We're going after the tenders that hospitals and universities put out for their restaurants. They want a robot that carries trays from the kitchen to the tables: staff load it, tap a table number, and it finds its own way there and back. Figure on 2,000 a year. It's a mid-priced product: cost counts, but buyers also score upkeep, so a technician must be able to reach the electronics on site with hand tools.

It carries four trays at 10 kg each. Every level must take a 400 x 350 mm serving tray with 150 mm clear above it, and some sites will want three levels with 200 mm instead. Top speed is 0.8 m/s, with ramps to 5 degrees and door sills of 5 mm. Aisles are 700 mm, and it has to turn round in one. Keep it within 550 wide, 600 deep and 1,400 high, and under 75 kg empty, because it gets lifted into vans. It must notice feet, bags and table edges. If someone hits stop or the power dies, it halts from full speed within 0.4 m on a dry level floor, and it stays put on a ramp. Staff must still be able to push a dead one aside. IP20 is fine, but soup will get spilled on it.

It runs at 48 V, rated 50 W, for a 13 hour shift including waits, and refills in under 5 hours. Our dock is fixed: 54.6 V at 3 A, from two contacts 60 mm apart that meet the robot 15 mm above the floor. For making it, we have sheet metal, machining, welding, coating and board assembly, plus the usual suppliers for castings, extrusions, mouldings, rubber, formed sheet, tube work and printed parts.

## Design

Below, x runs sideways from the middle, y rearward from the drive axle, z up from the floor.

**1. What the floor and the aisle ask**
- Laden mass is 63 + 40 = 103 kg, or 1,010 N.
- A 5 degree ramp asks 1,010 × sin 5° = 88 N, plus 20 N of rolling drag (coefficient 0.02): 108 N. Accelerating at 0.4 m/s² adds 41 N.
- To turn in a 700 mm aisle, nothing may lie more than 350 mm from the turning axis.

**2. Turning between chairs: drive wheels in the middle**
Two driven wheels, 371 mm apart, steer by their difference in speed. The farthest corners, at the pillars' upper rear (x 228, y 222), lie 318 mm out, a circle of about 640 mm. With the driven axle at the front (y -180), the same corners would sweep 2 × √(228² + 402²) = 924 mm.

**3. Keeping the tyres down: a rocker each side**
- With all six wheels on a rigid frame, the drive tyres would hang 7 mm clear at a ramp's foot (155 × 185 / 340 × tan 5°). A spring-pressed wheel would follow, but its grip wouldn't grow with the payload.
- So each motor sits on a steel arm, 110 mm behind its pivot, with a sprung caster ahead. A ramp's foot asks 5 - 1.9 = 3.1 degrees of swing; the stops allow 4.5. A damper calms it.
- Rolling forward, the tyre gets 45 / 155 = 29 % of the pivot's load. Both tyres together carry an estimated 250 N laden. Climbing therefore needs a friction of 108 / 250 = 0.43: dry ramps only.
- If the four casters bore everything, they would carry 253 N each on average. They are rated at 50 kg.

**4. Driving and stopping: hub motors with spring brakes**
- Each wheel needs 108 × 0.086 / 2 = 4.6 N m on the ramp and 6.4 N m when also accelerating. The motor is rated at 7 N m, and 0.8 m/s is only 89 rpm, so no reducer is needed. A geared motor would have to share the 33 mm between battery and arm with the damper.
- Spring brakes of 6 N m close when current fails: 2 × 6 / 0.086 = 140 N against the ramp's 88 N. The stop takes 103 × 0.8² / (2 × 140) = 0.24 m, plus closing time.
- A held button on the head lifts the brakes. Without power, two rear knobs do it by cable.

**5. A low plate, a deck and two slim pillars**
- An 8 mm steel floor plate carries the rear casters, the pivots and the battery. It is thick enough for M6 threads in its face and M4 in its edge, which a welded tube frame would need added pads for. Four posts carry a 4 mm deck for the electronics.
- Each pillar is a 3 mm plate welded to a 50 × 20 × 2 mm tube. With covers it is 41 mm thick, so 408 mm trays fit inside a 500 mm body.
- The pillars lean back and carry the head behind the top tray's front 247 mm, so a tall dish can be lowered there.
- Two dowels, 108 mm apart, set the lean. Their 0.03 mm of play moves the head by 0.03 × 934 / 108 = 0.26 mm.

**6. Four levels or three**
- Bent steel rails bolt to twelve threaded standoffs per pillar, which serve both settings. Each rail has a row of holes, because the leaning pillar meets each level at another place.
- Trays are 3 mm aluminium 5052. Steel of the same thickness would add about 12.5 kg in all and break the 75 kg limit. Counting only the 212 mm of sheet above the rails, 98 N spread over the 362 mm span sags it 1.8 mm.
- Silicone pads lift out for washing and hide the tray screws.

**7. Seeing feet and table edges**
- The lidar looks through a slot 150 to 183 mm up. On the head it would look over feet and bags. The slot's back wall falls away by 18 degrees a side, which leaves 216 degrees of view.
- Two depth cameras watch for table edges. They lie in a plane tilted 35 degrees up, and each is turned 35 degrees outward in it.
- A rubber lip over a sensing strip trips the stop. It leads the covers by only 2.7 mm, so it can't absorb the stopping distance; lidar and cameras must keep that. Both miss what lies lower than the slot, so a third depth camera hangs under the lidar's bracket and looks level ahead from 99 mm up, through a glass in the lower front cover. Its field is 87 degrees wide and 58 high: it sees the floor from 99 / tan 29° = 179 mm on, and the robot's whole width from 250 / tan 43.5° = 263 mm on, which is 246 mm past the bumper. So what lies in the way is in view long before the stop of 0.24 m plus closing time must begin. What comes in nearer from the side it may miss, and the bumper then meets it. A 4 mm steel beam takes the knock.

**8. Soup on the base**
The base's top is dished. Its rear part laps 16 mm over the front part on foam tape, and a lip on the rear cover catches the run-off. Camera glasses are bonded all round.

**9. Shift, charge and wiring**
- The 48 V, 12 Ah pack holds 576 Wh, or 44 W for 13 hours. Computers, screen and sensors draw 26.5 W. Laden travel adds about 28 W: 2 × 4 W for the brakes, and 20 N × 0.8 m/s / 0.8 = 20 W for motors of 80 % efficiency. Half the shift moving averages 40.5 W, before converter losses.
- Charging takes 12 / 3 = 4 hours at full current. Diodes keep the robot's contacts dead away from the dock.
- Power and the two stop channels climb the left pillar, data the right. Motor leads loop under the deck and are gripped there.
- Bought: motors, casters, dampers, battery, sensors, computers, screen, switches and release cables.

**10. Making 2,000 a year**
- Covers: injection moulded PC-ABS V0, 3 mm walls with draft. Thermoforming would be cheaper to tool, but can't form the screw bosses and wells.
- Plates, rails and brackets: laser cut and bent steel, with no tooling. Holes near bends are drilled afterwards.
- Pillars and deck: welded, then machined, so that weld distortion doesn't reach the dowel holes.
- Arms and axle caps: sawn and milled steel. Pivot pins and posts: turned.
- Clevises: sawn from aluminium extrusion, then milled and reamed.
- Bumper and pads: compression moulded.

**11. Assembly and service**
1. Floor plate: rear casters, beam, dock contacts, drive units, front casters.
2. Battery from below; lidar with the third depth camera, posts, deck; lower front cover with bumper.
3. Pillars, boards, computer, upper depth cameras, rear bracket, harness.
4. Inner covers, rails, neck fairings, head shell.
5. Upper front cover, side panels, top and rear covers.
6. The screen slides into the head with its frame, computer and board. Trays go on last.

For service, the screen unit, the rear cover and, once the lowest tray is out, the top cover come off with the side panels in place. The upper front cover, over the navigation computer, most of the control board and the two upper depth cameras, needs the lowest tray and the side panels off first. The battery drops out below, with the robot on a stand. There the lower front cover, over the lidar and the third depth camera, is unscrewed from below too, and slides off forward.

**12. Check against the brief**
- Width 500, depth 527, height 1,266 mm: met. The anti-tip feet may take it to 550 wide and 265 + 318 = 583 deep.
- Turning in a 700 mm aisle: met, about 640 mm.
- Under 75 kg: open. The pieces add up to nearer 67 kg before the anti-tip feet, so it must be weighed. The 63 kg budget leaves the loads above 4 / 103 = 4 % low.
- Serving tray: met; 454 × 391 mm is free behind the pad's front notch.
- Clear height: met; 167 mm with four levels and 226 mm with three, under the skirt of the pad above.
- 10 kg a tray: to be tested. The sag is worked out only between the rails, and the trays overhang them by up to 216 mm at front or rear.
- 0.8 m/s and ramp torque: met. Ramp grip: to be tested, dry only. Staff are to close a wet ramp on the robot's map, from its screen; a fresh spill there stays a risk. The brief doesn't exempt wet ramps, so the buyer must agree to that, or the tyres need more load or grip. Pivots farther back would load the tyres more, but they lie so far ahead to keep the laden frame from pitching under its brakes.
- 5 mm sills: to be tested. By estimate it needs a run-up of 0.3 m/s; from a crawl the tyres may slip, so it must back off for a run-up there, or get larger caster wheels.
- Stop within 0.4 m: to be tested; 0.24 m plus closing time, needing a friction of 0.56. Down a ramp it may take a metre, so the robot must slow to 0.4 m/s before each ramp on its map and keep to that until it is off it: 1 × (0.4 / 0.8)² = 0.25 m.
- Holding on a ramp: brakes met; tyre grip to be tested.
- Pushing a dead robot: met on the level, by the knobs, against 20 N of drag. On a ramp they free 88 N downhill and lock open, so a label there must say to hold it first.
- 48 V and dock interface: met; the contacts are 2 × 30 = 60 mm apart and 18 - 3 = 15 mm up. Recharge: to be tested; 4 hours at full current, plus the taper at the end. With the electronics on, 26.5 / 48 = 0.55 A less makes it 12 / 2.45 = 4.9 hours before the taper, so they must sleep on the dock.
- 13 hours and 50 W: to be tested. Steady laden travel takes about 55 W, and the shift averages 40.5 of the pack's 44 W before converter losses, so both rely on waits. The 3.5 W left must also feed lamps, relay coils and boards: these have to be added up, and loads cut or the pack enlarged if it falls short.
- Feet, bags and table edges; IP20 and spills: to be tested. Feet and bags lower than the slot: to be tested; the third depth camera sees them over the robot's whole width from 263 mm on. A foot that steps in nearer may be struck and pushed until the robot has stopped; the force must be worked out, and the speed near people set by it.
- Site service with hand tools: met, but slow for the navigation computer, control board and upper depth cameras, which need the side panels off. Open for the battery, the lidar and the third depth camera: they need a stand, and the robot lifted onto it. The buyer has to be asked whether that will do; if not, they must come out without one.
- Tapping a table number, and finding the way there and back: to be tested; screen, lidar and ceiling camera are drawn, but the software, with its rules for ramps, isn't shown yet.
- Price: not costed.
- Weak spot, not cured yet: a sideways push of about 63 × 9.81 × 0.16 / 1.17 = 85 N at the head starts to tip the empty robot. Rearward it may take less after backing, when the rear casters' wheels have turned inward. It must be pushed low on its pillars. Anti-tip feet must reach out at the base's sides and rear, clear of the dock's contacts, within the 550 mm width and the 318 mm that the pillars' corners already sweep; their reach and their gap over sills and at a ramp's foot have to be worked out, and tested by pushes at the head.

The model below still lacks the anti-tip feet. I won't release it until they are in, as they keep the robot from falling on someone.

design.py (build123d, millimetres) builds the pieces and their assembly, and ends with product, the parts list, where each made piece names the folder of its shop programs. Its other words: bodies: what moves as one, the first standing still; joins: how the copies of a body hold; joints: a tree, each at 0 in the pose drawn; flexible: thin and springy; stops: copies that meet at the end of a range; loops: pins that close a linkage; couples: gears, screws, belts and cables; rolls: how it runs on the floor; springs: their two ends; cables: drawn only; order: each copy with the way it comes from, and how far; show: about six seconds of the product at work; along: threaded on before the wire is fixed; carries: the load of its use; yearly: how many are made in a year; spec: the ratings, loads, sizes and flows of such a product; drives: what moves each axis; tools: tool points with their payload. Part 1 of 4:

FILE: design.py
"""Restaurant delivery robot with four trays. The front is toward -y; the origin lies on the floor between the drive wheels."""

import functools
import math
from bisect import bisect

from build123d import *


# Outlines are rows of (u, v, corner radius); tables are rows of (place, value); places are given for the left side, +x.
SIDES = (1, -1)
CLEAR = {3: 3.4, 4: 4.5, 5: 5.5, 6: 6.6, 8: 9}  # clearance holes
WALL = 3  # of all covers
GAP = 0.6  # between covers
DRAFT = 1.5
SHEET = 2  # of all small brackets

# Side panels
RIM_X = 221  # where the white panel meets the dark covers
EDGE_X = 228  # its rounded edge
FIELD_X = 250  # its flat upper field
PILLAR_X = 209  # the pillars' inner faces
SLOT_Z = (150, 183)  # the lidar looks out between these heights
NOTCH_Y = -101
NOTCH_BEVEL = (238.5, 7)  # x at which the bevel round the notch begins; its fall toward the front
SIDE_END_Y = 238
PILLAR_OUTLINE = [(SIDE_END_Y, 231, 20), (100, 362, 120), (230, 1124, 35), (30, 1064, 60), (-208, 280, 230)]
SIDE_OUTLINE = [*PILLAR_OUTLINE, (-190, SLOT_Z[1], 4), (NOTCH_Y, SLOT_Z[1], 6), (NOTCH_Y, SLOT_Z[0], 6), (-184, SLOT_Z[0], 4), (-159, 21, 48), (150, 21, 200), (SIDE_END_Y, 44, 20)]
SIDE_FRONT = [(0, -158), (150, -184), (275, -201), (340, -190), (460, -154), (1150, 56)]  # z, y
SIDE_REAR = [(0, 240), (180, 240), (235, 226), (315, 152), (400, 111), (480, 121), (560, 134), (1150, 235)]  # z, y
SIDE_CROWN = [(-60, 233), (20, 239), (130, 247), (230, 249), (330, 244), (375, 242), (405, 245), (450, 254), (520, 258), (1200, 258)]  # height at y = 0 along the seam's slope, x
SIDE_WRAP = [(100, 0), (135, 0), (170, 4), (200, 14), (222, 30), (SIDE_END_Y, 48), (250, 65)]  # y, how far the base's rear corner draws in
SEAM_SLOPE = 0.39
SIDE_SEAM = [(-260, 312, 0), (-172, 312, 60), (90, 414, 60), (300, 414, 0)]
PANEL_EAR = (-184, 298)  # y, z of the lower panel's screws: in the pillar plate, the floor plate and the rear bracket
PANEL_FOOT = (-138, 74)
PANEL_REAR = [(219, 215), (220, 98)]
WELL = 9  # floor of a sunk screw's well
WELL_WALL = 1.8
WELL_MOUTH = 13  # the lower panel's front wells are chamfered to this
INNER_SCREWS = [(58, 1031), (198, 1046), (-40, 774), (150, 771), (-147, 422), (90, 444)]  # y, z
HIDDEN_SCREW = (60, 351)  # behind the lowest tray; it holds the top of the lower panel
INNER_BOSS = (7.5, 2.9)  # across, pilot hole
INNER_WELL = 7.4
INNER_ROUND = 3.2  # its edge
INNER_PLAY = 0.2  # it floats between the pillar plate and the rails
INNER_FLOAT = 1.7  # how far it may shrink or grow from its lowest front hole, at the others
HOLE_CAP = (18, 0.4)  # in the cover's colour, over the holes of the setting that isn't used: across, thickness
LEAD_CLIPS = (470, 700, 920)  # z, on each pillar plate
NECK_WINDOW = [(102, 1066, 4), (172, 1066, 6), (188, 1106, 3), (102, 1081, 2)]

# Base covers
UPPER_PLAN = [(224, 90, 0), (-224, 90, 0), (-219, -246, 58), (0, -270, 1300), (219, -246, 58)]
LOWER_PLAN = [(RIM_X - GAP, -88, 0), (GAP - RIM_X, -88, 0), (-218.4, -252, 68), (0, -267, 2000), (218.4, -252, 68)]
LOWER_LEAN = 15  # how far the lower cover falls back from the slot to the bumper
SLOT_TILT = 0.8  # draft of the slot's floor and ceiling
SLOT_BACK = (-180, -108)  # y of the slot's back wall, in the middle and at the sides
SLOT_LIP = 20  # the upper cover's return flange
UPPER_CUT = [(-180, 160, 0), (-179, 270, 0), (-192, 288, 0), (-192, 350, 0), (120, 350, 0), (120, 160, 0)]  # where the side panels take over
DISH_X = PILLAR_X - GAP  # the dished top ends inside the pillars, so that it comes off between them
DISH_NOTCH_Y = 146  # behind the inner covers it is wider
LOWER_CUT = [(-125, 0, 0), (-125, 63, 0), (-150, 64, 0), (-150, 140, 0), (-80, 142, 0), (-80, 0, 0)]
BUMPER_Z = (20, 62)
BUMPER_ROWS = [(BUMPER_Z[0], 7), (24.5, 14), (30, 17.7), (40, 17.7), (49, 11), (BUMPER_Z[1], 0)]  # z, how far it stands forward
BUMPER_CORNER = 1.1  # its corners tighten by this share of that, so that they stand ahead of the covers too
BUMPER_WALL = 2.5
STRIP = (4, 14, 28, -178)  # sensing strip: depth, height, z, y of its ends past the corners
BUMPER_RIB = 3  # inside the lip, it bears on the strip
BEAM = (192, 4, -238.5, 24, -198)  # behind the bumper: length, thickness, front, lower edge, foot's rear edge
BEAM_SCREW_X = 24
SKIRT_RIBS = (-50, 0, 50)  # x; they bear on the beam
STRIP_LEAD = (-106, 16, 10, 11)  # x; width and depth of its notch in the floor plate; its hole, which the plug passes
DISH_SEAM = (-198, 312)  # y, z where the inner covers stand on the base; the seam rises toward the rear
DISH_TILT = 2
DISH_SPLIT_Y = 60
DISH_LAP = 16  # the top cover lies over the upper cover by this much
SEAL = (10, 2, 1.4, 196)  # foam tape in that lap: width, thickness, as squeezed, half length
DISH_LIFT = [(0, WALL + SEAL[2]), (64, WALL + SEAL[2]), (116, 0), (260, 0)]  # y, how far the top cover rises to the lap
DISH_REST = (70, 30, 2)  # x, y, spacers under the upper cover's rear edge
REST = (16, 16, 2, 8)  # rubber buffer on them: across, height, its steel foot, stud
DISH_SIDE = [(0, 0), (90, 0.01), (140, 0.09), (175, 0.25), (195, 0.47), (205, 0.69), (211, 0.88), (218, 0.98), (230, 1)]  # x, share of the way from the middle profile to the side profile
DISH_MIDDLE = [(-272, 205), (-264, 238), (-257, 256), (-245, 270), (-225, 280), (-198, 284), (-160, 286), (60, 293), (88, 294), (116, 291.5), (160, 277), (205, 254), (250, 230)]  # y, z
DISH_EDGE = [(-272, 175), (-264, 198), (-257, 216), (-245, 243), (-225, 281), (-198, 317), (-160, 321), (60, 328), (88, 329), (116, 327.5), (149, 314), (198, 267), (250, 219)]  # y, z
DISH_NOSE = [(-280, 6), (-250, 6), (-225, 2.5), (-195, 0.5), (-150, 0), (260, 0)]  # y, rise between the cameras
DISH_ROLL = [(-40, 24), (-12, 21), (0, 9), (6, 3.2), (12, 0.8), (22, 0), (60, 0)]  # inside the front wall, how far the top rolls down to it
DISH_POSTS = [(100, 85, 2), (110, 200, 1)]  # x, y, spacers under the rear top cover
LENS = [(100, 194, 3), (151, 194, 5), (163, 213, 3), (114, 213, 6)]  # x, z
LENS_T = 1.6
LENS_LEDGE = 2.5
LENS_ROOM = 0.25
LAMP_AT = (131, -236, 204)  # the lamp board's back
COVER_BOSS = (8.5, 3.5)
RIB = 1.8
LAMP_BOSS = (6, 2.4)
CAMERA_AT = (41, -241, 250)  # middle of the window
CAMERA_TILT, CAMERA_TURN = 35, 35
CAMERA_GLASS = (50, 19, 1, 9)  # it lies on the recess's floor: length, height, thickness, corner
CAMERA_GLASS_ROOM = 0.25  # round its edge
CAMERA_LEDGE = 2  # it is bonded all round to this, and keeps spills out
CAMERA_MOUTH = [(10, 245, 8), (111, 217, 60), (178, 328, 28), (13, 283, 8)]  # x, z, as carried on to the plane below
CAMERA_MOUTH_Y = -276
FLOOR_CAMERA_Y = -248  # front of the depth camera that watches the floor ahead, under the lidar
FLOOR_WINDOW = (-252.8, 99, 10.8)  # y, z of its glass's seat in the lower cover; the seat's slant
REAR_COVER = (352, 178, 34)  # width, height, corner
REAR_LIP = (268, 9, 8, 2.6)  # it catches what runs off the top cover: width, reach, slope, thickness
REAR_Y = (240, 248)
REAR_EDGE = (35, 12)  # its edge's slant and rounding
REAR_Z = 138
REAR_SCREWS = [(135, 95), (135, 190)]  # x, z
REAR_FITTINGS = (56, 156)  # x, z of the charging socket, with the switch across from it
SOCKET_WELL = (30, 9)  # across, depth
KNOB_AT = (112, 142)  # x, z of the knobs that lift the brakes by hand
KNOB_WELL = 44
ROCKER_PANEL = 2.4  # the wall that the switch snaps into
REAR_VENTS = (9, 12, 3, 36, 108)  # count, pitch, width, height, z

# Head
FACE_AT = (0, 50, 1173.5)
FACE_TILT = 25.5
GLASS = (363, 191, 2, 48)  # width, height, thickness, corner
GLASS_ROOM = 1.1  # round its edge
TAPE = (1, 10)  # the foam bed under the glass: thickness, width
DISPLAY = (268, 157, 6)  # 11.6 inch
BEZEL = (398, 213, 20, 57)  # width, height, depth, corner
BEZEL_ROUND = 10
BEZEL_SCREWS = [(155, 45), (155, -45)]  # on the face, from behind
BEZEL_LIP = (4, 1.4, 0.15, 4, 50)  # it lies in a rebate of the shell: length, thickness, play, lead-in angle, its ends over the head's floor
FACE_SCREW = (60, 1243.5)  # x, z; from the recess they draw the head frame's top to the shell, and so close the bezel's seam
HEAD_REAR_Y = 262
HEAD_REAR = (386, 118, 46)  # width, height, corner
HEAD_FLOOR_TILT = 10
HEAD_ROUND = 28
HEAD_SCREWS = [(138, 98), (138, 124)]  # on the head's floor
SLEEVE = (10, 5.3)  # steel spacers take the clamp of the head's screws past the plastic: outside, bore
FRAME_SCREWS = [(100, 52), (100, 112)]  # likewise, from below
FRAME_SLIDE = 2  # their slots in the bridge let the face go home
FRAME_ACCESS = 10  # their holes in the shell
BRIDGE = (144, 40, 134, 150, 44)  # half width, front and rear edge, window's width and depth
HEAD_LEAD = (168, 147, 20)  # cable hole on the head's floor, and its size: the plug, 15 across its corners, passes
RECESS = (150, 148, 1236, 2)  # in the head's top: width, front y, floor's z at the button, floor's fall
STOP_AT, RELEASE_AT, EYE_AT = (35, 190), (-6, 190), (-42, 190)  # x, y of the stop button, the brake release and the ceiling camera
RELEASE = (18, 2, 20, 12, 1.5)  # brake release button: collar, its height, depth, cap, travel
GRILLE = (160, 1203, 1.8, 3.5, 11, 9)  # y, z, hole, pitch, columns, rows
FRAME_DEPTH = 24  # of the head frame's upright behind the face
FRAME_FLOOR = (128, 124)  # half width, rear edge
FRAME_EAR_X = 181
FRAME_TOP = 72
FRAME_TAB = (140, 8)  # bent plumb at the upright's top: width, edge over its screws
FRAME_EAR = (20, 64, 22.5)  # from, to along the upright; half width round the speaker
TABLET_AT, HEAD_BOARD_AT, DISPLAY_LEAD = (-55, 10), (72, 10), (-8, -58)  # on the upright's back
ANTENNA = (45, 12, 1, 90, 1170)  # length, width, thickness, x, z
NECK_SLOPE = 26.5
NECK_OUTLINE = [(105, 1031, 24), (164, 1041, 24), (206, 1116, 10), (80, 1078, 10)]  # on the pillar's inner face
NECK_BLEND = (6, 4, 45)  # its top sweeps up into the head's side: rise, radius, slope
NECK_SEAM = [(181.5, 60, 1086), (191.5, 215, 1128)]  # the blend's corner, carried on past both ends
NECK_SEAT_X = (116, 146, 150)  # the fairing's top, clamped under the head: tip, edge, end of its ramp

# Trays
TRAY_W = 408  # over the flanges
TRAY_T = 3
TRAY_BEND = 4
TRAY_Z = 341  # underside of the lowest
TRAY_PITCH = 176
TRAY_LEVELS = [(TRAY_Z + k * TRAY_PITCH, y) for k, y in enumerate((-74, -32, 25, 83))]  # z, middle of the rails
TALL_LEVELS = [(TRAY_Z + 235 * k, y) for k, y in ((1, -7), (2, 63))]  # the setting with three trays
TRAY_SCREWS = [(-91, 21), (-21, 91), (-91, 91), (-91, 91), (-21, 91), (-91, 21)]  # which of a rail's holes each level uses, the tall ones last
TRAY_SCREW_X, TRAY_HOLE = 189, 5.5  # in the tray's floor, under the pad; the holes take up 0.75 to each side
FLANGE_HOLES = (-165, -66, -53, -27, 174, 192)
FLANGE_HOLE_H = 11.5
FLANGE_H = 20
FLANGE_Y = (-192, 204)
PAD_W = 404
PAD_Y = (-243, 249)
PAD_CORNERS = (50, 44)
PAD_NOTCH = (150, 104, 26)  # width at the mouth, at the root, depth
PAD_T, PAD_RIM, PAD_SKIRT = 2, (6, 5), (2.5, 6)  # floor; rim's width and height; skirt's wall and drop
PAD_SIDE = (197.6, 2)  # the lips that line the flanges: x, thickness
PAD_RELIEF = (12, 1)  # under it, for the screws' heads: width, depth
PAD_RIDGES = (20, 3, 0.6, 88, 44)  # pitch, width, height, run and rise of the herringbone
RAIL = (212, 18.5, 3, 28)  # length, height, thickness, the ledge on which the tray lies
RAIL_DROP = 11.5  # its screws under the tray
RAIL_BOLTS = 62
RAIL_STANDOFF = 7.1  # M5, self-clinching in the pillar plate; it reaches through the inner cover
RAIL_TAPS = (-91, -21, 21, 91)

# Pillar frames
PLATE_X, PLATE_T = 212, 3
PLATE_OUTLINE = [(-135, 208, 10), (-6, 208, 10), (5, 331, 60), (165, 875, 60), (163, 1040, 0), None, (100, 1040, 60), (10, 900, 60), (-168, 312, 20), (-191, 305, 6), (-191, 288, 6)]  # None: the tab
PLATE_BOLTS = [(y, z) for y in (-114, -22) for z in (222, 256)]
PLATE_DOWELS = [(-122, 239), (-14, 239)]  # they set the pillar's lean
DOWEL = (6, 12)  # m6, pressed into the deck's wing
DOWEL_HOLE = 6.03  # in the pillar plate
DOWEL_SLOT = 3  # the rear dowel's hole is longer by this, so that their distance doesn't matter
TAB = (84, 138, 80)  # from, to along the head's floor; length
TUBE = (50, 20, 2, 4)  # width, depth, wall, corner
TUBE_FOOT = (-76, 216)
TUBE_LEAN = 13.3
TUBE_LENGTH = 845

# Chassis
FLOOR_Z, FLOOR_T = 70, 8
FLOOR_END_Y = 233
EDGE_TAP = 9
FLOOR_OUTLINE = [(PLATE_X, -236, 76), (PLATE_X, -92, 3), (158, -92, 4), (158, -46, 3), (105, -46, 6), (105, 42, 6), (158, 42, 4), (158, 92, 4), (205, 92, 3), (205, 190, 24), (162, FLOOR_END_Y, 16)]
FLOOR_TOP = FLOOR_Z + FLOOR_T
POST = (16, 112)
POST_TAP = 18
POSTS = [(187, -104), (187, 104)]
DECK_Z, DECK_T = FLOOR_TOP + POST[1], 4
DECK_TOP = DECK_Z + DECK_T
DECK_OUTLINE = [(PLATE_X - 2 * DECK_T, -228, 40), (PLATE_X - 2 * DECK_T, 150, 20), (158, 200, 20), (158, FLOOR_END_Y - 2 * DECK_T, 4)]
DECK_WING = (-178, -4, 272)  # from, to, top
DECK_RIM = (130, 218, 30)  # each wing runs on as a low rim, which carries its pillar to the rear post: end, top, radius between wing and rim
GUSSET = (118, 74, 6, -68)  # between deck and wing: length, height, its blunt corners, y
DECK_TAIL = (250, 220)  # width, top
TAIL_SCREWS = [(100, FLOOR_Z + FLOOR_T / 2), (100, 211)]  # x, z
GROMMETS = FRONT_WAY, BATTERY_WAY, REAR_WAY = [(-104, -112), (40, 206), (-40, 206)]
MOTOR_LEAD = (100, 0, 7)  # x, y of its grip in the deck; across
MOTOR_LOOP = [(147, -55, 146), (127, -71, 154), (104, -66, 154), (89, -33, 145), (91, -11, 156), (96, -2, 174)]  # its slack under the deck
GROMMET = (20, 17, 24, 1.6, 0.4)  # hole, bore, flange, its thickness, barb
CASTERS = [(142, -178), (160, 162)]
FRONT_CASTER = CASTERS[0]
CASTER_WINDOW = (70, 72)  # in the floor plate, for a front caster's block
REAR_BRACKET = (168, 4, (65, 222), (86, 222), 206)  # half width, thickness, web's z, flanges' z, flanges' front
REAR_WINDOW = (170, 92, 134)  # width, height, z
ANGLE = (52, 36, 36, 26)  # the lower cover's bracket: width, holes apart, their height, foot's length
ANGLE_X, ANGLE_Y = 78, -222
ANGLE_FOOT = (20, 14)  # holes apart, behind the upright
COVER_ARM = (32, 3, 86, -158, 230)  # the upper cover's bracket: height, thickness, inner end's x, rear end's y, z
COVER_ARM_BOSSES = (96, 144)  # x
COVER_ARM_BOLTS = (-168, 16)  # y, apart; they come from the side, through the deck's wing
BATTERY = (150, 260, 72)
BATTERY_AT = (0, 20, 32)
CRADLE = (230, 104, 93, 90)  # length, half width, screws' x, screws from the middle
STRAP = (40, 4, -25)  # width, gap over the battery, y
FOAM = (120, 36, 6)
LIDAR_Y = -208
LIDAR = (50, 40, 35, 30, 30)  # base, its height, head, its height, screws apart
LIDAR_Z = 111
LIDAR_FOOT = (44, 48, 39)  # bracket: depth, half width, screws' x
LIDAR_TONGUE = (44, 16)  # on the bracket, for the floor camera: width, length
CAMERA = (52, 20, 20, 28)  # length, height, depth, screws apart
CAMERA_FOOT = (136, 22, 45)  # bracket: width, foot's length, screws' x
COMPUTER = (140, 110, 42, 154, 80)  # width, depth, height, screws apart
COMPUTER_Y = -78
TABLET = (104, 76, 22, 116, 56)
DOCK = (112, 56, 195, 18, 66)  # contact carrier: width, depth, y, underside, screws' x
CONTACT = (26, 44, 3, 30, 24)  # width, length, thickness, x, screws apart
CONTACT_STUD = (4, 12)  # self-clinching; its nut clamps the terminal straight onto the brass
TERMINAL = (8, 0.8, 7.5, 3.4, 12)  # ring, thickness, barrel off the stud, barrel, its height
TERMINAL_WINDOW = (18, 13, 1.5)  # in the carrier's floor: length, width, shift toward the middle

# Drive and suspension
# Each swing arm is a rocker with a drive wheel behind its pivot and a sprung caster ahead of it, so that the tyres' load grows with the payload.
# The frame stands on the pivots and the rear casters. The pivots lie so far ahead that the spring brakes pitch it by less than a degree, and that it stands firm on a 5 degree ramp, even with the payload 100 ahead of the trays' middle.
WHEEL_R = 86
WHEEL_X, WHEEL_W = 185.5, 45
AXLE = (16, 14, 108)  # diameter, across the flats, inner end's x
BRAKE = (72, 21, 60, 3)  # on the motor's axle: housing, its length, friction disc, its thickness
BRAKE_PORT = (151, 40, 10, 5)  # two in the housing, one for the lead's gland and one for the cable post: x, slant, across, depth
GLAND = (15, 20)  # across flats, height
BRAKE_LEVER = (57, 12, 2, 30, 20)  # hand release: radius of its pin, width, thickness, hub, swing
CABLE_POST = (70, 5)  # radius and size of its hole for the release cable
ARM_X = 124
ARM = (32, 25, 264, 88)  # width, height, length, ahead of the pivot
ARM_STEP = (28, 8)  # under its tail: length, depth
ARM_TAP, BUSH_LEAD = 14, 0.4
PIVOT = (-110, WHEEL_R + ARM[1] / 2)
PIN_D, PIN_PLAY = 12, 0.04
PIN_HEAD = (16, 3)
PIN_END = 5  # past the clevis
PIN_CENTRE = 2.5  # depth of its centre hole
CLIP = (10, 20, 1.2)  # DIN 6799: groove, outside, thickness
CLIP_GROOVE = (0.7, 1.3)  # past the clevis, whose width is as extruded, within 0.5; its own width
BUSH = (14, 12, 20, 1)  # outside, length, flange, flange's thickness
CLEVIS = (58, 40, 34.2, 5, 33)  # width, length, milled slot, base, height
CLEVIS_SCREWS = (46, 26)
CAP = (48, 20, 1, 34)  # length, height, gap under the arm, screws apart
BLOCK = (60, WHEEL_R - FLOOR_Z, 20)  # between arm and front caster: square, thickness, screws apart
STOP_PAD = (10, 3)  # across, height
DROOP_Y = 50  # the pad under the arm's tail
SWING = (-4.5, 4.5)  # the foot and the crest of a 5 degree ramp ask 3.2
DAMPER_Y, DAMPER_Z = 55, PIVOT[1] + 4  # its lower eye
DAMPER = (130, 18, 52, 6, 16, 11.7)  # eye to eye, barrel, its length, rod, eye, eye's width
DAMPER_STEM = 42
BUFFER = (11, 15)  # the bump stop round the damper's rod: across, height
SHOULDER = (8, 12, 11, 13, 5.5)  # shoulder, its length, thread's length, head, its height
DAMPER_X = ARM_X - ARM[0] / 2 - SHOULDER[1] / 2
DAMPER_HOLE = 24
LUG = (32, 4, 34, 16, ARM_X + 8)  # damper bracket: width, thickness, foot's length, screws apart, their x

# Boards: width, depth, holes apart; and where their plugs stand
BOARD_T, BOARD_CORNER, BOARD_HOLE = 1.6, 3, 3.2
SPACER_H = 8
POWER_BOARD = (170, 100, 160, 90)
POWER_MOUNTS = [(k * POWER_BOARD[2] / 2, side * POWER_BOARD[3] / 2) for k in (-1, 0, 1) for side in SIDES]
POWER_Y = 140
POWER_PLUGS = {"battery": (40, 38), "dock": (-18, 38), "socket": (-42, 38), "switch": (-62, 38), "left motor": (66, -40), "right motor": (46, -40), "controller": (-28, -43), "computer": (-62, -43), "head": (20, -42)}
CONTROL_BOARD = (110, 70, 100, 60)
CONTROL_Y = 36
CONTROL_PLUGS = {"power": (0, 28), "computer": (0, -28), "left lamp": (36, -28), "right lamp": (-22, -28), "slot light": (-36, -28), "bumper": (20, -28)}
HEAD_BOARD = (90, 70, 80, 60)
HEAD_PLUGS = {"supply": (-22, -27), "release": (-6, -29), "stop": (22, 29), "left speaker": (-18, 29), "right speaker": (0, 29), "tablet": (18, -28)}
LAMP_BOARD = (90, 16, 80, 0)
LAMP_PLUG = (0, 3)  # its mouth faces the long edge
SLOT_LIGHT_AT = (117, -184)  # face down over a window in the deck
SLOT_WINDOW = (62, 14)

# Fasteners: head, its height, key
CAP_HEADS = {5: (8.5, 5, 4), 6: (10, 6, 5), 8: (13, 8, 6)}  # ISO 4762
BUTTON_HEADS = {3: (5.7, 1.65, 2), 4: (7.6, 2.2, 2.5), 5: (9.5, 2.75, 3), 6: (10.5, 3.3, 4)}  # ISO 7380
PAN_HEADS = {2.9: (5.5, 2.4), 3: (5.6, 2.4), 3.5: (6.6, 2.9), 4: (8, 3.1), 4.2: (8, 3.5)}  # ISO 7045 and screws for plastics
STANDOFF_D = 4.2  # M3, self-clinching
CLINCH = {3: (6.3, 1.5, 4.2), 4: (7.9, 2, 5.4), 5: (8.7, 2, 6.4)}  # self-clinching nuts: body, its height, shank
LOW_HEAD = (8, 0.9, 2.5)  # M4, ultra-low: head, its height, key

# Sprung swivel castor, as sold
CASTER_D = 50  # wheel diameter
CASTER_W = 20  # tread width
CASTER_H = 70  # total height, floor to plate top
CASTER_PL = 60  # plate length
CASTER_PW = 60  # plate width
CASTER_PT = 2  # plate thickness
CASTER_HX = 48  # bolt holes apart, along the plate's length
CASTER_HY = 48  # bolt holes apart, along its width
CASTER_HOLE = 6.2  # bolt hole
CASTER_OFF = 23  # axle behind the swivel axis
CASTER_HUB = 25  # hub length, between the fork's legs
CASTER_AXLE = 6  # axle bolt
CASTER_T = 2  # fork sheet thickness
CASTER_RACE = 40  # diameter of the swivel bearing
CASTER_RH = 8  # height of the swivel bearing
CASTER_HINGE = (10, -32, 5)  # of the wheel's arm: ahead of the swivel axis, under the plate's top, pin
CASTER_SPRING = (9, 22, 10, -20)  # polyurethane block: length, width, height, its middle under the plate's top
CASTER_SWING = 10  # degrees, 6 mm at the wheel

# Stop button, as sold
STOP_D = 16  # threaded body in the hole
STOP_COLLAR = 20  # collar diameter
STOP_COLLAR_H = 5  # collar height
STOP_HEAD = 30  # mushroom head diameter
STOP_HEAD_H = 14  # head height
STOP_RISE = 27  # head's top above the panel
STOP_TRAVEL = 4  # travel to the latch
STOP_PANEL = 2  # panel thickness that it is drawn for
STOP_MAX_PANEL = 3.5  # thickest panel
STOP_NUT = 20  # fixing ring diameter
STOP_NUT_H = 4  # fixing ring height
STOP_DEEP = 28  # depth behind the panel's front, without solder tabs
STOP_BLOCK_W = 8.8  # width of one contact block
STOP_BLOCK_L = 17.8  # length of the contact blocks
STOP_BLOCKS = 2  # contact blocks side by side
STOP_TERM_W = 2.8  # solder tab's width
STOP_TERM_T = 0.5  # solder tab's thickness
STOP_TERM_L = 6  # solder tab's length

# Rocker switch, as sold
ROCKER_L = 31  # rim length, in front of the panel
ROCKER_W = 25  # rim width
ROCKER_RIM = 2.2  # rim thickness
ROCKER_CUT_L = 28.5  # cut-out length
ROCKER_CUT_W = 22  # cut-out width
ROCKER_PANEL_MIN = 0.8  # thinnest panel
ROCKER_PANEL_MAX = 3  # thickest panel
ROCKER_DEPTH = 17  # body depth behind the panel's front, without the tabs
ROCKER_TILT = 8  # tilt of the rocker to either side
ROCKER_TAB_W = 6.3  # width of the push-on tabs
ROCKER_TAB_L = 9  # length of the tabs
ROCKER_TABS = [[0, -5.5], [0, 5.5], [10, -5.5], [10, 5.5]]  # tabs' places, x and y

# Charging socket, as sold
SOCKET_RING = 2  # pins on the circle
SOCKET_PC = 7.6  # pins' circle
SOCKET_PIND = 2  # pin diameter
SOCKET_THREAD = 16  # thread, pitch 1 mm
SOCKET_FRONT = 11.5  # from the panel's back to the front end
SOCKET_FLANGE = 19  # flange diameter
SOCKET_FT = 2.5  # flange thickness
SOCKET_REAR = 16  # diameter behind the flange
SOCKET_BACK = 7.5  # from the panel's back to the insert's end
SOCKET_CUP = 4.5  # length of the solder cups
SOCKET_L = 23.5  # length overall
SOCKET_INSIDE = 13.2  # bore for the plug
SOCKET_NUT = 18  # nut across flats
SOCKET_NUTT = 2  # nut thickness

# Release cable, as sold
KNOB = (22, 5, 14, 6)  # head, its thickness, its top over the panel, stem
KNOB_BUSH = (10, 28, 16, 3)  # thread, length behind the panel's front, flange, its height
KNOB_NUT = (14, 3)  # across flats, height
KNOB_TRAVEL = 20

# Loudspeaker, as sold
SPEAKER_W = 40  # frame's width, both ways
SPEAKER_DEEP = 18  # depth behind the flange
SPEAKER_CUT = 37  # cut-out
SPEAKER_PITCH = 33  # between the screw holes, both ways
SPEAKER_HOLE = 3.2  # screw hole
SPEAKER_TRAY = 8  # basket depth
SPEAKER_MAG = 30  # magnet diameter
SPEAKER_MAG_T = 6  # magnet thickness
SPEAKER_MAG_ID = 14  # magnet's hole
SPEAKER_PLATE = 2  # thickness of each steel plate at the magnet

UP, DOWN = (Align.CENTER, Align.CENTER, Align.MIN), (Align.CENTER, Align.CENTER, Align.MAX)


def curve(table):
    """A smooth function through a table, which never overshoots it and runs on straight past its ends."""
    places, values = zip(*table)
    rates = [(q - p) / (b - a) for (a, p), (b, q) in zip(table, table[1:])]
    slopes = [rates[0], *(2 * p * q / (p + q) if p * q > 0 else 0 for p, q in zip(rates, rates[1:])), rates[-1]]

    def value(x):
        k = bisect(places, x) - 1
        if not 0 <= k < len(rates):
            k = max(k, 0)
            return values[k] + slopes[k] * (x - places[k])
        step = places[k + 1] - places[k]
        t = (x - places[k]) / step
        return (1 - t) ** 2 * ((1 + 2 * t) * values[k] + t * step * slopes[k]) + t * t * ((3 - 2 * t) * values[k + 1] + (t - 1) * step * slopes[k + 1])

    return value


def slope(degrees):
    return math.tan(math.radians(degrees))


def sin(degrees):
    return math.sin(math.radians(degrees))


def cos(degrees):
    return math.cos(math.radians(degrees))


def spread(*runs):
    """Places along runs of start, steps, end, steps, end ..."""
    return [a + (b - a) * k / n for a, n, b in zip(runs[::2], runs[1::2], runs[2::2]) for k in range(n)] + [runs[-1]]


def both(places):
    """Places on the left, then the same on the right."""
    return [(side * x, *rest) for side in SIDES for x, *rest in places]


def whole(half):
    """A symmetric outline from its left half."""
    return [*half, *((-x, y, r) for x, y, r in reversed(half))]


def grid(across, along, at=(0, 0)):
    return sorted({(at[0] + u * across / 2, at[1] + v * along / 2) for u in SIDES for v in SIDES})


def oblong(width, height, radius=0, at=(0, 0)):
    return [(at[0] + u * width / 2, at[1] + v * height / 2, radius) for u, v in ((-1, -1), (1, -1), (1, 1), (-1, 1))]


def contour(corners, inset=0.0, on=Plane.XY):
    """A closed outline through (u, v, radius) corners, drawn in by inset, on a plane."""
    points = [Vector(u, v) for u, v, _ in corners]
    hand = math.copysign(1, sum(a.cross(b).Z for a, b in zip(points, points[1:] + points[:1])))
    runs = []
    for k, (here, (_, _, radius)) in enumerate(zip(points, corners)):
        come, go = (here - points[k - 1]).normalized(), (points[(k + 1) % len(points)] - here).normalized()
        turn = math.atan2(come.cross(go).Z, come.dot(go))
        here = here + Vector(-(come + go).Y, (come + go).X) * (hand * inset / (1 + math.cos(turn)))
        if radius:
            radius = max(radius - inset * hand * math.copysign(1, turn), 0.4)
            reach = radius * abs(math.tan(turn / 2))
            runs.append([here - come * reach, here + (go - come).normalized() * (radius / math.cos(turn / 2) - radius), here + go * reach])
        else:
            runs.append([here])
    runs, edges = [[on.from_local_coords(p) for p in run] for run in runs], []
    for run, after in zip(runs, runs[1:] + runs[:1]):
        edges += [Edge.make_three_point_arc(*run)] if len(run) == 3 else []
        edges.append(Edge.make_line(run[-1], after[0]))
    return Wire(edges)


def profile(corners, inset=0.0, mode=Mode.ADD):
    """Draws an outline in the open sketch."""
    add(Face(contour(corners, inset)), mode=mode)


def holes(places, d):
    """Cuts round holes in the open sketch."""
    with Locations(*[tuple(place) for place in places]):
        Circle(d / 2, mode=Mode.SUBTRACT)


def prism(corners, on, start, end, inset=0.0, draft=0.0):
    """An outline swept square to a plane from start to end; it narrows on the way by draft."""
    if not draft:
        return Solid.extrude(Face(contour(corners, inset, on.offset(start))), on.z_dir * (end - start))
    return Solid.make_loft([contour(corners, inset, on.offset(start)), contour(corners, inset + abs(end - start) * slope(draft), on.offset(end))], True)


def brick(xs, ys, zs):
    low = [min(v) for v in (xs, ys, zs)]
    return Solid.make_box(*(max(v) - min(v) for v in (xs, ys, zs)), Plane(origin=low))


def peg(at, way, d, length, draft=0.0):
    """A round pin from a point along a way; it narrows on the way by draft."""
    on = Plane(origin=at, z_dir=way)
    return Solid.make_cone(d / 2, d / 2 - length * slope(draft), length, on) if draft else Solid.make_cylinder(d / 2, length, on)


def cup(seat, way, depth, well=WELL):
    """The wall round a sunk screw's well, from the face that it seats on outward."""
    return peg(seat, way, well + 2 * WELL_WALL, depth, -1)


def well(seat, way, depth, hole, d=WELL):
    """A sunk screw's well, and the hole in its floor."""
    seat, way = Vector(seat), Vector(way)
    return peg(seat + way * WALL, way, d, depth, -1) + peg(seat - way, way, hole, WALL + 2)


def fold(on, width, thickness, angle=90, radius=None):
    """The bend that leaves a sheet at the x axis of a plane on its underside, and the plane on which the flange goes on along y."""
    radius = radius or thickness
    pivot = Axis(on.from_local_coords((0, 0, radius + thickness if angle > 0 else -radius)), on.x_dir * math.copysign(1, angle))
    section = Face(contour(oblong(width, thickness, 0, (0, thickness / 2)), on=Plane(on.origin, on.x_dir, -on.y_dir)))
    origin = pivot.position + (on.origin - pivot.position).rotate(Axis((0, 0, 0), pivot.direction), abs(angle))
    return Solid.revolve(section, abs(angle), pivot), Plane(origin, on.x_dir, on.z_dir.rotate(Axis((0, 0, 0), on.x_dir), angle))


def hat(inside, half_width, rise):
    """The section of a bracket that bridges a width at a height over its two feet; a negative rise hangs under them."""
    t, x = SHEET, inside / 2
    if rise > 0:
        return whole([(x, rise, t), (x, 0, 2 * t), (half_width, 0, 0), (half_width, t, 0), (x + t, t, t), (x + t, rise + t, 2 * t)])
    return [(u, t - v, r) for u, v, r in hat(inside, half_width, t - rise)]


def seat(at, way, across=None):
    """The place of a piece whose z axis points along a way."""
    return Location(Plane(origin=at, x_dir=across, z_dir=way))


def under(place, net, depth, way):
    """The solid that lies from a sculpted surface along a way. place(u, v) gives its points; it is sunk square to itself by depth."""
    def sunk(u, v):
        here = place(u, v)
        if not depth:
            return here
        normal = (place(u + 0.2, v) - here).cross(place(u, v + 0.2) - here).normalized()
        return here + normal * math.copysign(depth, normal.dot(Vector(way)))

    return Solid.extrude(Face.make_surface_from_array_of_points([[sunk(u, v) for u in net[0]] for v in net[1]], tol=0.3, min_deg=3, max_deg=3), way)


def one(shape):
    """The largest solid of a result."""
    return max(shape.solids(), key=lambda solid: solid.volume)


def paired(*shapes):
    """Features of the left side, and their mirror images."""
    return [*shapes, *(shape.mirror(Plane.YZ) for shape in shapes)]


def other_hand(piece):
    with BuildPart() as mirrored:
        mirror(piece, Plane.YZ)
    return mirrored.part


# The skin: each cover's outer body. With depth it gives the room behind a wall of that thickness.

X, Y, Z = Vector(1, 0, 0), Vector(0, 1, 0), Vector(0, 0, 1)
ACROSS = Plane.YZ  # (y, z) outlines, swept along x
ALONG = Plane(origin=(0, 0, 0), x_dir=X, z_dir=-Y)  # (x, z) outlines, swept toward the front
FACE = Plane(origin=FACE_AT, x_dir=X, z_dir=(0, -cos(FACE_TILT), sin(FACE_TILT)))
DISH_PLANE = Plane(origin=(0, *DISH_SEAM), x_dir=X, z_dir=(0, -slope(DISH_TILT), 1))
SLOT_FLOOR = Plane(origin=(0, LIDAR_Y, SLOT_Z[0]), x_dir=X, z_dir=(0, -slope(SLOT_TILT), 1))
SLOT_CEILING = Plane(origin=(0, LIDAR_Y, SLOT_Z[1]), x_dir=X, z_dir=(0, slope(SLOT_TILT), 1))
HEAD_FLOOR = Plane(origin=FACE.from_local_coords((0, -BEZEL[1] / 2, -BEZEL[2])), x_dir=X, z_dir=(0, -slope(HEAD_FLOOR_TILT), 1))
RECESS_FLOOR = Plane(origin=(0, STOP_AT[1], RECESS[2]), x_dir=X, z_dir=(0, slope(RECESS[3]), 1))
CAMERA_UP = Vector(0, sin(CAMERA_TILT), cos(CAMERA_TILT))
CAMERA_LOOK = Vector(sin(CAMERA_TURN), -cos(CAMERA_TURN) * cos(CAMERA_TILT), cos(CAMERA_TURN) * sin(CAMERA_TILT))
CAMERA_PLANE = Plane(origin=CAMERA_AT, x_dir=CAMERA_UP.cross(CAMERA_LOOK), z_dir=CAMERA_LOOK)
CAMERA_PANE = oblong(*CAMERA_GLASS[:2], CAMERA_GLASS[3])
FLOOR_CAMERA = Plane(origin=(0, FLOOR_CAMERA_Y, LIDAR_Z - SHEET - CAMERA[1] / 2), x_dir=-X, z_dir=-Y)  # it hangs upside down
FLOOR_PANE = Plane(origin=(0, *FLOOR_WINDOW[:2]), x_dir=X, z_dir=(0, -1, -slope(FLOOR_WINDOW[2])))
NECK_WAY = Vector(-1, 0, slope(NECK_SLOPE))
EVERYWHERE = oblong(900, 900)
side_front, side_rear, side_crown, side_wrap = map(curve, (SIDE_FRONT, SIDE_REAR, SIDE_CROWN, SIDE_WRAP))
dish_side, dish_middle, dish_edge, dish_nose, dish_roll, dish_lift = map(curve, (DISH_SIDE, DISH_MIDDLE, DISH_EDGE, DISH_NOSE, DISH_ROLL, DISH_LIFT))


def side_x(y, z):
    """How far out the left side panel stands at a place."""
    def swell(inside, width):
        return 1 - math.exp(-inside / width) if inside > 0 else inside / width

    broad = 1 - min(max(z - 300, 0) / 700, 1)
    top = (PILLAR_OUTLINE[3][1] + 0.3 * (y - PILLAR_OUTLINE[3][0]) - z) * 0.96
    swells = [swell(y - side_front(z), 30 + 24 * broad), swell(side_rear(z) - y, 30 + 16 * broad), swell(top, 24), swell(z - SIDE_OUTLINE[-2][1] + 8, 16)]
    rise = 1 - math.sqrt(sum((1 - s) ** 2 for s in swells))
    return EDGE_X + (side_crown(z - SEAM_SLOPE * y) - EDGE_X) * (rise if rise > 0 else 0.6 * math.tanh(rise / 0.6)) - (side_wrap(y) if z < 500 else 0)


@functools.cache
def side_skin(depth=0.0):
    def place(share, z):
        front, rear = side_front(z) - 9, side_rear(z) + 9
        y = front + (rear - front) * share / 400
        return Vector(side_x(y, z), y, z)

    swept = prism(SIDE_OUTLINE, ACROSS, RIM_X - 60, FIELD_X - depth, depth - 60 * slope(DRAFT), DRAFT)
    on = Plane(origin=(NOTCH_BEVEL[0], NOTCH_Y, sum(SLOT_Z) / 2), x_dir=(sin(NOTCH_BEVEL[1]), cos(NOTCH_BEVEL[1]), 0), z_dir=(cos(NOTCH_BEVEL[1]), -sin(NOTCH_BEVEL[1]), 0))
    bevel = prism(oblong(160, SLOT_Z[1] - SLOT_Z[0], 7, (-80, 0)), on, -2, 14, 2 - depth / cos(45), -45)
    return one((swept - bevel) & under(place, (spread(0, 40, 400), spread(8, 124, 1124)), depth, (-140, 0, 0)))


@functools.cache
def behind_side(shift=0.0):
    """All that lies inboard of the left side panel's rim."""
    rim = Edge.make_spline([(RIM_X + shift - side_wrap(y), y, -50) for y in spread(SIDE_WRAP[1][0], 6, SIDE_WRAP[-1][0])], [(0, 1, 0), (-1.4, 1, 0)])
    corners = [rim @ 1, (0, SIDE_WRAP[-1][0] + 60, -50), (0, -300, -50), (RIM_X + shift, -300, -50), rim @ 0]
    base = Solid.extrude(Face(Wire([rim, *(Edge.make_line(a, b) for a, b in zip(corners, corners[1:]))])), (0, 0, 520))
    return one(base + brick((0, RIM_X + shift), (-300, 310), (470, 1200)))


def past_seam(z):
    """All that lies past the side panel's seam toward a height, less half of the gap."""
    return prism([*SIDE_SEAM, (SIDE_SEAM[-1][0], z, 0), (SIDE_SEAM[0][0], z, 0)], ACROSS, RIM_X - 70, FIELD_X + 10, GAP / 2 - 72 * slope(0.6), 0.6)


def dish_z(x, y):
    """The height of the base's dished top at a place."""
    share = dish_side(abs(x) + side_wrap(y))
    ahead = y - (x / 50) ** 2 * min(max((-170 - y) / 90, 0), 1) * 0.9
    side, front, corner = UPPER_PLAN[-1]
    brow = front + (UPPER_PLAN[-2][1] - front) * (1 - abs(x) / side)
    inside = corner - math.hypot(max(abs(x) - side + corner, 0), max(brow + corner - y, 0))  # how far inside the front wall
    roll = dish_roll(inside) * min(max((abs(x) - 90) / 70, 0), 1) * min(max((-195 - y) / 25, 0), 1)
    return dish_middle(ahead) * (1 - share) + dish_edge(y) * share + dish_nose(y) * math.exp(-((x / 36) ** 2)) - roll


def over_dish(x, y, lift):
    """The height that lies so far off the dished top, square to it."""
    return dish_z(x, y) + lift * math.hypot(1, dish_z(x + 0.5, y) - dish_z(x - 0.5, y))


def dish(depth, ys, height=dish_z):
    half = spread(0, 14, 140, 11, 195, 18, 231)
    return under(lambda x, y: Vector(x * (1 - side_wrap(y) / RIM_X), y, height(x * (1 - side_wrap(y) / RIM_X), y)), ([-x for x in half[:0:-1]] + half, ys), depth, (0, 0, -220))


@functools.cache
def upper_skin(depth=0.0):
    return one(prism(UPPER_PLAN, Plane.XY, SLOT_Z[1] - 10, 345, depth) & dish(depth, spread(-269, 34, -180, 26, DISH_SPLIT_Y + 24)))


def camera_pocket(wall=0.0):
    """The left camera's recess in the upper cover, grown by a wall."""
    return Solid.make_loft([contour(CAMERA_PANE, -CAMERA_GLASS_ROOM - wall, CAMERA_PLANE.offset(-wall)), contour(CAMERA_MOUTH, -wall * 1.3, ALONG.offset(-CAMERA_MOUTH_Y))], True)


@functools.cache
def rear_top_skin(depth=0.0):
    return dish(depth, spread(DISH_SPLIT_Y - 30, 40, 254), lambda x, y: over_dish(x, y, dish_lift(y)))


def lower_ring(z, back, inset, forward=0):
    """The lower cover's plan at a height, where it has fallen back so far."""
    return contour([(x, y + (back - forward) * (y < -200), r and r + back - BUMPER_CORNER * forward) for x, y, r in LOWER_PLAN], inset, Plane.XY.offset(z))


@functools.cache
def lower_skin(depth=0.0):
    step, top = BUMPER_Z[1] + depth, SLOT_Z[0] - depth
    rings = [(BUMPER_Z[0] - 10, LOWER_LEAN, WALL), (step, LOWER_LEAN, WALL), (step + 1, LOWER_LEAN, 0), (top - 8, 0, 0), (top - 4, 0.5, 1.5), (top - 1, 2.5, 5), (top + 3, 6, 12)]
    return one(Solid.make_loft([lower_ring(z, back, depth + inset) for z, back, inset in rings], True) - prism(EVERYWHERE, SLOT_FLOOR, -depth, 50))


def behind_slot(depth=0.0):
    """All that lies behind the slot's back wall."""
    return prism([(0, SLOT_BACK[0], 0), (RIM_X + 20, SLOT_BACK[1] + 7, 0), (RIM_X + 20, 100, 0), (-RIM_X - 20, 100, 0), (-RIM_X - 20, SLOT_BACK[1] + 7, 0)], Plane.XY, SLOT_Z[0] - 20, SLOT_Z[1] + 20, depth)

def bumper_skin(depth=0.0):
    return Solid.make_loft([lower_ring(z + depth * ((k == 0) - 3 * (k == len(BUMPER_ROWS) - 1)), LOWER_LEAN, depth, forward) for k, (z, forward) in enumerate(BUMPER_ROWS)], True)


@functools.cache
def rear_skin(depth=0.0):
    slant, rounding = REAR_EDGE
    body = prism(oblong(*REAR_COVER, (0, REAR_Z)), ALONG, bool(depth) - REAR_Y[0], depth - REAR_Y[1], depth / cos(slant) - bool(depth) * slope(slant), slant)
    return body.fillet(rounding - depth, body.faces().sort_by(Axis.Y)[-1].edges())


@functools.cache
def head_skin(depth=0.0):
    width, height, corner = HEAD_REAR
    floor = HEAD_FLOOR.origin.Z + (HEAD_REAR_Y - HEAD_FLOOR.origin.Y) * slope(HEAD_FLOOR_TILT)
    way = HEAD_FLOOR.y_dir.dot(-FACE.z_dir)  # the floor meets the face at a slant
    front = contour(oblong(BEZEL[0], BEZEL[1] - 2 * depth * (1 / way - 1) / 2, BEZEL[3], (0, depth * (1 / way - 1) / 2)), depth, FACE.offset(-BEZEL[2]))
    back = contour(oblong(width, height, corner, (0, floor + height / 2 + depth * (1 / cos(HEAD_FLOOR_TILT) - 1 - slope(HEAD_FLOOR_TILT)))), depth, ALONG.offset(depth - HEAD_REAR_Y))
    body = Solid.make_loft([front, back], True)
    return body.fillet(HEAD_ROUND - depth, body.faces().sort_by(Axis.Y)[-1].edges())


def head_recess(wall=0.0):
    """The recess in the head's top, open to the rear, grown by a wall."""
    front = RECESS[1] - STOP_AT[1]
    return prism(whole([(RECESS[0] / 2, front, 20), (RECESS[0] / 2 + 6, front + 140, 0)]), RECESS_FLOOR, -wall, 50, -wall, -20)


@functools.cache
def bezel_skin(depth=0.0):
    past = BEZEL_LIP[0] + 1 if depth else 0  # the room runs on inside the lip
    body = prism(oblong(BEZEL[0], BEZEL[1], BEZEL[3]), FACE, 0.2 - BEZEL[2] - past, -depth, depth - past * slope(DRAFT), DRAFT)
    return body.fillet(BEZEL_ROUND - depth, body.faces().sort_by(Axis(FACE.origin, FACE.z_dir))[-1].edges())


@functools.cache
def inner_skin(depth=0.0):
    body = prism([*PILLAR_OUTLINE, (-180, 120, 0), (SIDE_END_Y, 120, 0)], ACROSS, RIM_X + 2, PILLAR_X + depth, depth - 0.2, 10)
    return body.fillet(INNER_ROUND - depth, body.faces().sort_by(Axis.X)[0].edges())


@functools.cache
def neck_skin(depth=0.0, rise=0.0):
    feet, tops = NECK_OUTLINE[:2], NECK_OUTLINE[2:]
    outline = [*feet, *((y + rise * (y - v) / (z - w), z + rise, r + rise * share) for (y, z, r), (v, w, _), share in zip(tops, feet[::-1], (0.55, 1)))]
    return Solid.make_loft([contour(outline, depth * 1.1 + run * slope(DRAFT), Plane(origin=X * PILLAR_X + NECK_WAY * run, x_dir=Y, z_dir=X)) for run in (-14, 125)], True)


def neck_blend(grown=0.0):
    """The hollow in the neck's top."""
    (_, radius, steep), (start, end) = NECK_BLEND, map(Vector, NECK_SEAM)
    section = [(0, 0, radius), (60, -60 * slope(NECK_SLOPE + 1), 0), (60, 40, 0), (40 / slope(steep), 40, 0)]
    return Solid.extrude(Face(contour(section, -grown, Plane(start, X, -Y))), end - start)


def pad_outline(width=PAD_W):
    x, (front, rear), (mouth, root, depth) = width / 2, PAD_Y, PAD_NOTCH
    return whole([(root / 2, front + depth, 16), (mouth / 2, front, 16), (x, front, PAD_CORNERS[0]), (x, rear, PAD_CORNERS[1])])


# Covers

PANEL_SCREWS = [(PLATE_X + PLATE_T, *PANEL_EAR), (PLATE_X, *PANEL_FOOT), *((REAR_BRACKET[0], y, z) for y, z in PANEL_REAR)]  # where the lower panel's wells seat
PILLAR_SCREWS = [(RIM_X, y, z) for y, z in (*INNER_SCREWS, HIDDEN_SCREW)]  # where the inner cover's wells meet the panels' bosses
LOWER_SCREWS = [(ANGLE_X + side * ANGLE[1] / 2, ANGLE_Y, FLOOR_TOP + ANGLE[2]) for side in SIDES]
UPPER_SCREWS = [(x, ANGLE_Y, COVER_ARM[4]) for x in COVER_ARM_BOSSES]
LAMP_SCREWS = [(LAMP_AT[0] + side * LAMP_BOARD[2] / 2, LAMP_AT[1] - BOARD_T, LAMP_AT[2]) for side in SIDES]
SPACER_LONG = 40
STRIP_Z = STRIP[2] + STRIP[1] / 2
DISH_SCREWS = [(x, y, DECK_TOP + count * SPACER_LONG) for x, y, count in DISH_POSTS]
REAR_SEAT_Y = FLOOR_END_Y + REAR_BRACKET[1]
KNOB_SEATS = [(x, REAR_SEAT_Y, z) for x, z in both([KNOB_AT])]
SOCKET_SEAT = Vector(REAR_FITTINGS[0], REAR_Y[1] - SOCKET_WELL[1] - WALL, REAR_FITTINGS[1])
UPRIGHT = FACE.offset(-FRAME_DEPTH)
FACE_SCREWS = both([(FACE_SCREW[0], UPRIGHT.from_local_coords((0, FRAME_TOP + 2 * SHEET * slope(FACE_TILT / 2), -SHEET)).Y, FACE_SCREW[1])])  # on the back of the frame's tab
GLASS_OUTLINE, GLASS_BED = oblong(*GLASS[:2], GLASS[3]), -GLASS[2] - TAPE[0]


def boss(end, way, size, length=60):
    """A screw boss from its free end toward the wall that carries it."""
    return peg(end, way, size[0], length, -0.7) - peg(end, way, size[1], length, 0.55)


def braced_boss(end, length=60):
    """A front cover's boss, with a gusset above and below."""
    on = Plane(origin=end, x_dir=X, z_dir=-Y)
    gussets = Solid.make_loft([contour(oblong(RIB - 0.6 + 2 * run * slope(0.6), COVER_BOSS[0] - 2 + run / 2), on=on.offset(run)) for run in (1, length - 1)], True)
    return boss(end, -Y, COVER_BOSS, length) + (gussets - peg(end, -Y, COVER_BOSS[0] - 2.5, length))


@functools.cache
def make_left_upper_panel():
    room = side_skin(WALL).cut(*[boss(at, X, INNER_BOSS) for at in PILLAR_SCREWS[:-1]])
    with BuildPart() as panel:
        add(side_skin() & past_seam(1200))
        add([room, behind_side()], mode=Mode.SUBTRACT)
    return panel.part


def make_right_upper_panel():
    return other_hand(make_left_upper_panel())


def well_mouths():
    """The chamfers of the lower panel's front wells, square to its face."""
    r = WELL_MOUTH / 2
    faces = [Plane(origin=(side_x(y, z), y, z), z_dir=(1, side_x(y - 0.5, z) - side_x(y + 0.5, z), side_x(y, z - 0.5) - side_x(y, z + 0.5))) for y, z in (PANEL_EAR, PANEL_FOOT)]
    return [Solid.make_cone(r - 4, r + 2, 6, on.offset(-4)) for on in faces]


@functools.cache
def make_left_lower_panel():
    cups = [cup(at, X, 70) for at in PANEL_SCREWS]
    with BuildPart() as panel:
        add(side_skin() & past_seam(-20))
        add([side_skin(WALL).cut(*cups, boss(PILLAR_SCREWS[-1], X, INNER_BOSS)), behind_side().cut(*cups)], mode=Mode.SUBTRACT)
        add([*[well(at, X, 70, CLEAR[4]) for at in PANEL_SCREWS], *well_mouths()], mode=Mode.SUBTRACT)
    return panel.part


def make_right_lower_panel():
    return other_hand(make_left_lower_panel())


def rail_bolts(levels):
    """Where the rails of these tray levels are screwed to a pillar: y, z."""
    return [(y + side * RAIL_BOLTS, z - RAIL_DROP) for z, y in levels for side in SIDES]


@functools.cache
def make_left_inner_cover():
    """One standoff places it, and a second, in a slot at the top, sets its lean; it clears all the others."""
    datum, *others = rail_bolts(TRAY_LEVELS + TALL_LEVELS)
    guide, fit = others.pop(others.index(rail_bolts(TRAY_LEVELS)[-2])), RAIL_STANDOFF + INNER_PLAY
    cups = [cup(at, -X, 30, INNER_WELL) for at in PILLAR_SCREWS]
    with BuildPart() as cover:
        add(inner_skin() & prism(EVERYWHERE, DISH_PLANE, GAP / 2, 1000))
        add([inner_skin(WALL - INNER_PLAY).cut(*cups), brick((RIM_X - GAP, 260), (-300, 300), (0, 1200)).cut(*cups)], mode=Mode.SUBTRACT)
        add([well(at, -X, 30, 3.9, INNER_WELL) for at in PILLAR_SCREWS], mode=Mode.SUBTRACT)
        with BuildSketch(ACROSS.offset(PILLAR_X - 1)):
            with Locations(datum):
                Circle(fit / 2)
            with Locations(guide):
                SlotCenterToCenter(2 * INNER_FLOAT, fit, rotation=math.degrees(math.atan2(guide[1] - datum[1], guide[0] - datum[0])))
            with Locations(*others):
                Circle(RAIL_STANDOFF / 2 + INNER_FLOAT)
            profile(NECK_WINDOW)
        extrude(amount=WALL + 4.5, mode=Mode.SUBTRACT)
    return cover.part


def make_right_inner_cover():
    return other_hand(make_left_inner_cover())


def neck_slots(inset=0.0):
    """The notches that the head's sleeves pass; they flare toward the pillar."""
    r = SLEEVE[0] / 2 + 0.4
    return [prism([(x - r, y - r, 3), (x + 16, y - r - 2.6, 0), (x + 16, y + r + 2.6, 0), (x - r, y + r, 3)], HEAD_FLOOR, -WALL, 0, inset) for x, y in HEAD_SCREWS]


@functools.cache
def make_left_neck():
    """The fairing between pillar and head; its top is clamped between the head and the pillar's tab."""
    tip, edge, end = NECK_SEAT_X
    section = [(tip, 0, 0), (tip, -WALL, 0), (end, -WALL, 0), (end, -WALL / 2, 0), (edge, 0, 0)]
    with BuildPart() as neck:
        add(neck_skin(rise=NECK_BLEND[0]) & brick((tip, PILLAR_X - 0.2), (0, 300), (900, 1200)))
        add([neck_blend(), neck_skin(WALL), head_skin(-GAP), prism(oblong(2 * edge, 600), HEAD_FLOOR, -1, 60)], mode=Mode.SUBTRACT)
        add(neck_skin(rise=NECK_BLEND[0]) & prism(section, Plane(HEAD_FLOOR.origin, X, -HEAD_FLOOR.y_dir), -300, 0))
        add(neck_slots(), mode=Mode.SUBTRACT)
    return neck.part


def make_right_neck():
    return other_hand(make_left_neck())


def camera_window():
    opening = Pos(Y=-0.5) * Face(contour(CAMERA_PANE, CAMERA_LEDGE, CAMERA_PLANE))
    return Solid.extrude(opening, Y * 5.5)


def lens_layer(inset, outside, inside):
    """What lies within the left lens's outline between two depths under the upper cover's front."""
    return one((prism(LENS, ALONG, 230, 280, inset) & prism(UPPER_PLAN, Plane.XY, 180, 230, outside)) - prism(UPPER_PLAN, Plane.XY, 170, 240, inside))


def upper_openings():
    """The recesses that the upper cover's front has for cameras and lenses."""
    return paired(camera_pocket(), camera_window(), lens_layer(-LENS_ROOM, -2, LENS_T), lens_layer(LENS_LEDGE, -2, WALL + 1))


def upper_bosses():
    return paired(*map(braced_boss, UPPER_SCREWS), *[boss(at, -Y, LAMP_BOSS) for at in LAMP_SCREWS])


def make_upper_cover():
    room = upper_skin(WALL).cut(prism(EVERYWHERE, SLOT_CEILING, -20, WALL), *paired(camera_pocket(WALL - 0.5)), *upper_bosses())
    flange_ends = brick((-260, 260), (UPPER_CUT[0][0], 120), (160, DECK_TOP))
    with BuildPart() as cover:
        add(upper_skin() & brick((-260, 260), (-300, DISH_SPLIT_Y), (0, 400)))
        add([prism(EVERYWHERE, DISH_PLANE, 0, 60), prism(EVERYWHERE, SLOT_CEILING, -20, 0), room], mode=Mode.SUBTRACT)
        add([prism(UPPER_PLAN, Plane.XY, 160, DECK_Z, SLOT_LIP), flange_ends, *paired(prism(UPPER_CUT, ACROSS, DISH_X, 260))], mode=Mode.SUBTRACT)
        add(upper_openings(), mode=Mode.SUBTRACT)
    return cover.part


@functools.cache
def make_left_lens():
    with BuildPart() as lens:
        add(lens_layer(0, -0.2, LENS_T - 0.05))
    return lens.part


def make_right_lens():
    return other_hand(make_left_lens())


def make_top_cover():
    """The rear part of the base's dished top. It laps over the upper cover like a roof tile, and holds that down on its buffers."""
    inside = behind_side(-GAP) & brick((0, 260), (DISH_SPLIT_Y - DISH_LAP, SIDE_END_Y), (DECK_TOP, 400))
    inside -= brick((DISH_X, 260), (0, DISH_NOTCH_Y), (DECK_TOP, 400))
    with BuildPart() as cover:
        add(rear_top_skin() & one(inside + inside.mirror(Plane.YZ)))
        add([prism(EVERYWHERE, DISH_PLANE, 0, 60), rear_top_skin(WALL).cut(*[cup(at, Z, 60) for at in both(DISH_SCREWS)])], mode=Mode.SUBTRACT)
        add([well(at, Z, 60, CLEAR[4]) for at in both(DISH_SCREWS)], mode=Mode.SUBTRACT)
    return cover.part


def make_lap_seal():
    width, thickness, _, half = SEAL

    def section(y):
        low, high = (Edge.make_spline([(x, y, over_dish(x, y, lift)) for x in spread(-half, 48, half)]) for lift in (0, thickness))
        return Wire([low, Edge.make_line(low @ 1, high @ 1), high, Edge.make_line(high @ 0, low @ 0)])

    with BuildPart() as seal:
        add(Solid.make_loft([section(DISH_SPLIT_Y - DISH_LAP / 2 + side * width / 2) for side in SIDES], True))
    return seal.part


def lidar_way():
    """The notch by which the lower cover slides round the lidar."""
    half = LIDAR[0] / 2 + 1
    return prism(whole([(half, LIDAR_Y - half, 5), (half + 2, -100, 0)]), Plane.XY, SLOT_Z[0] - 10, SLOT_Z[1] + 10)


def strip_lead():
    return peg((STRIP_LEAD[0], -270, STRIP_Z), Y, STRIP_LEAD[3], 40)


def floor_window():
    """The recess for the floor camera's glass, and the opening behind it; both run along y, as the mould opens."""
    recess = Face(contour(CAMERA_PANE, -2 * CAMERA_GLASS_ROOM, FLOOR_PANE))
    opening = Pos(Y=-1) * Face(contour(CAMERA_PANE, CAMERA_LEDGE, FLOOR_PANE))
    return [Solid.extrude(recess, Y * -5), Solid.extrude(opening, Y * 6)]
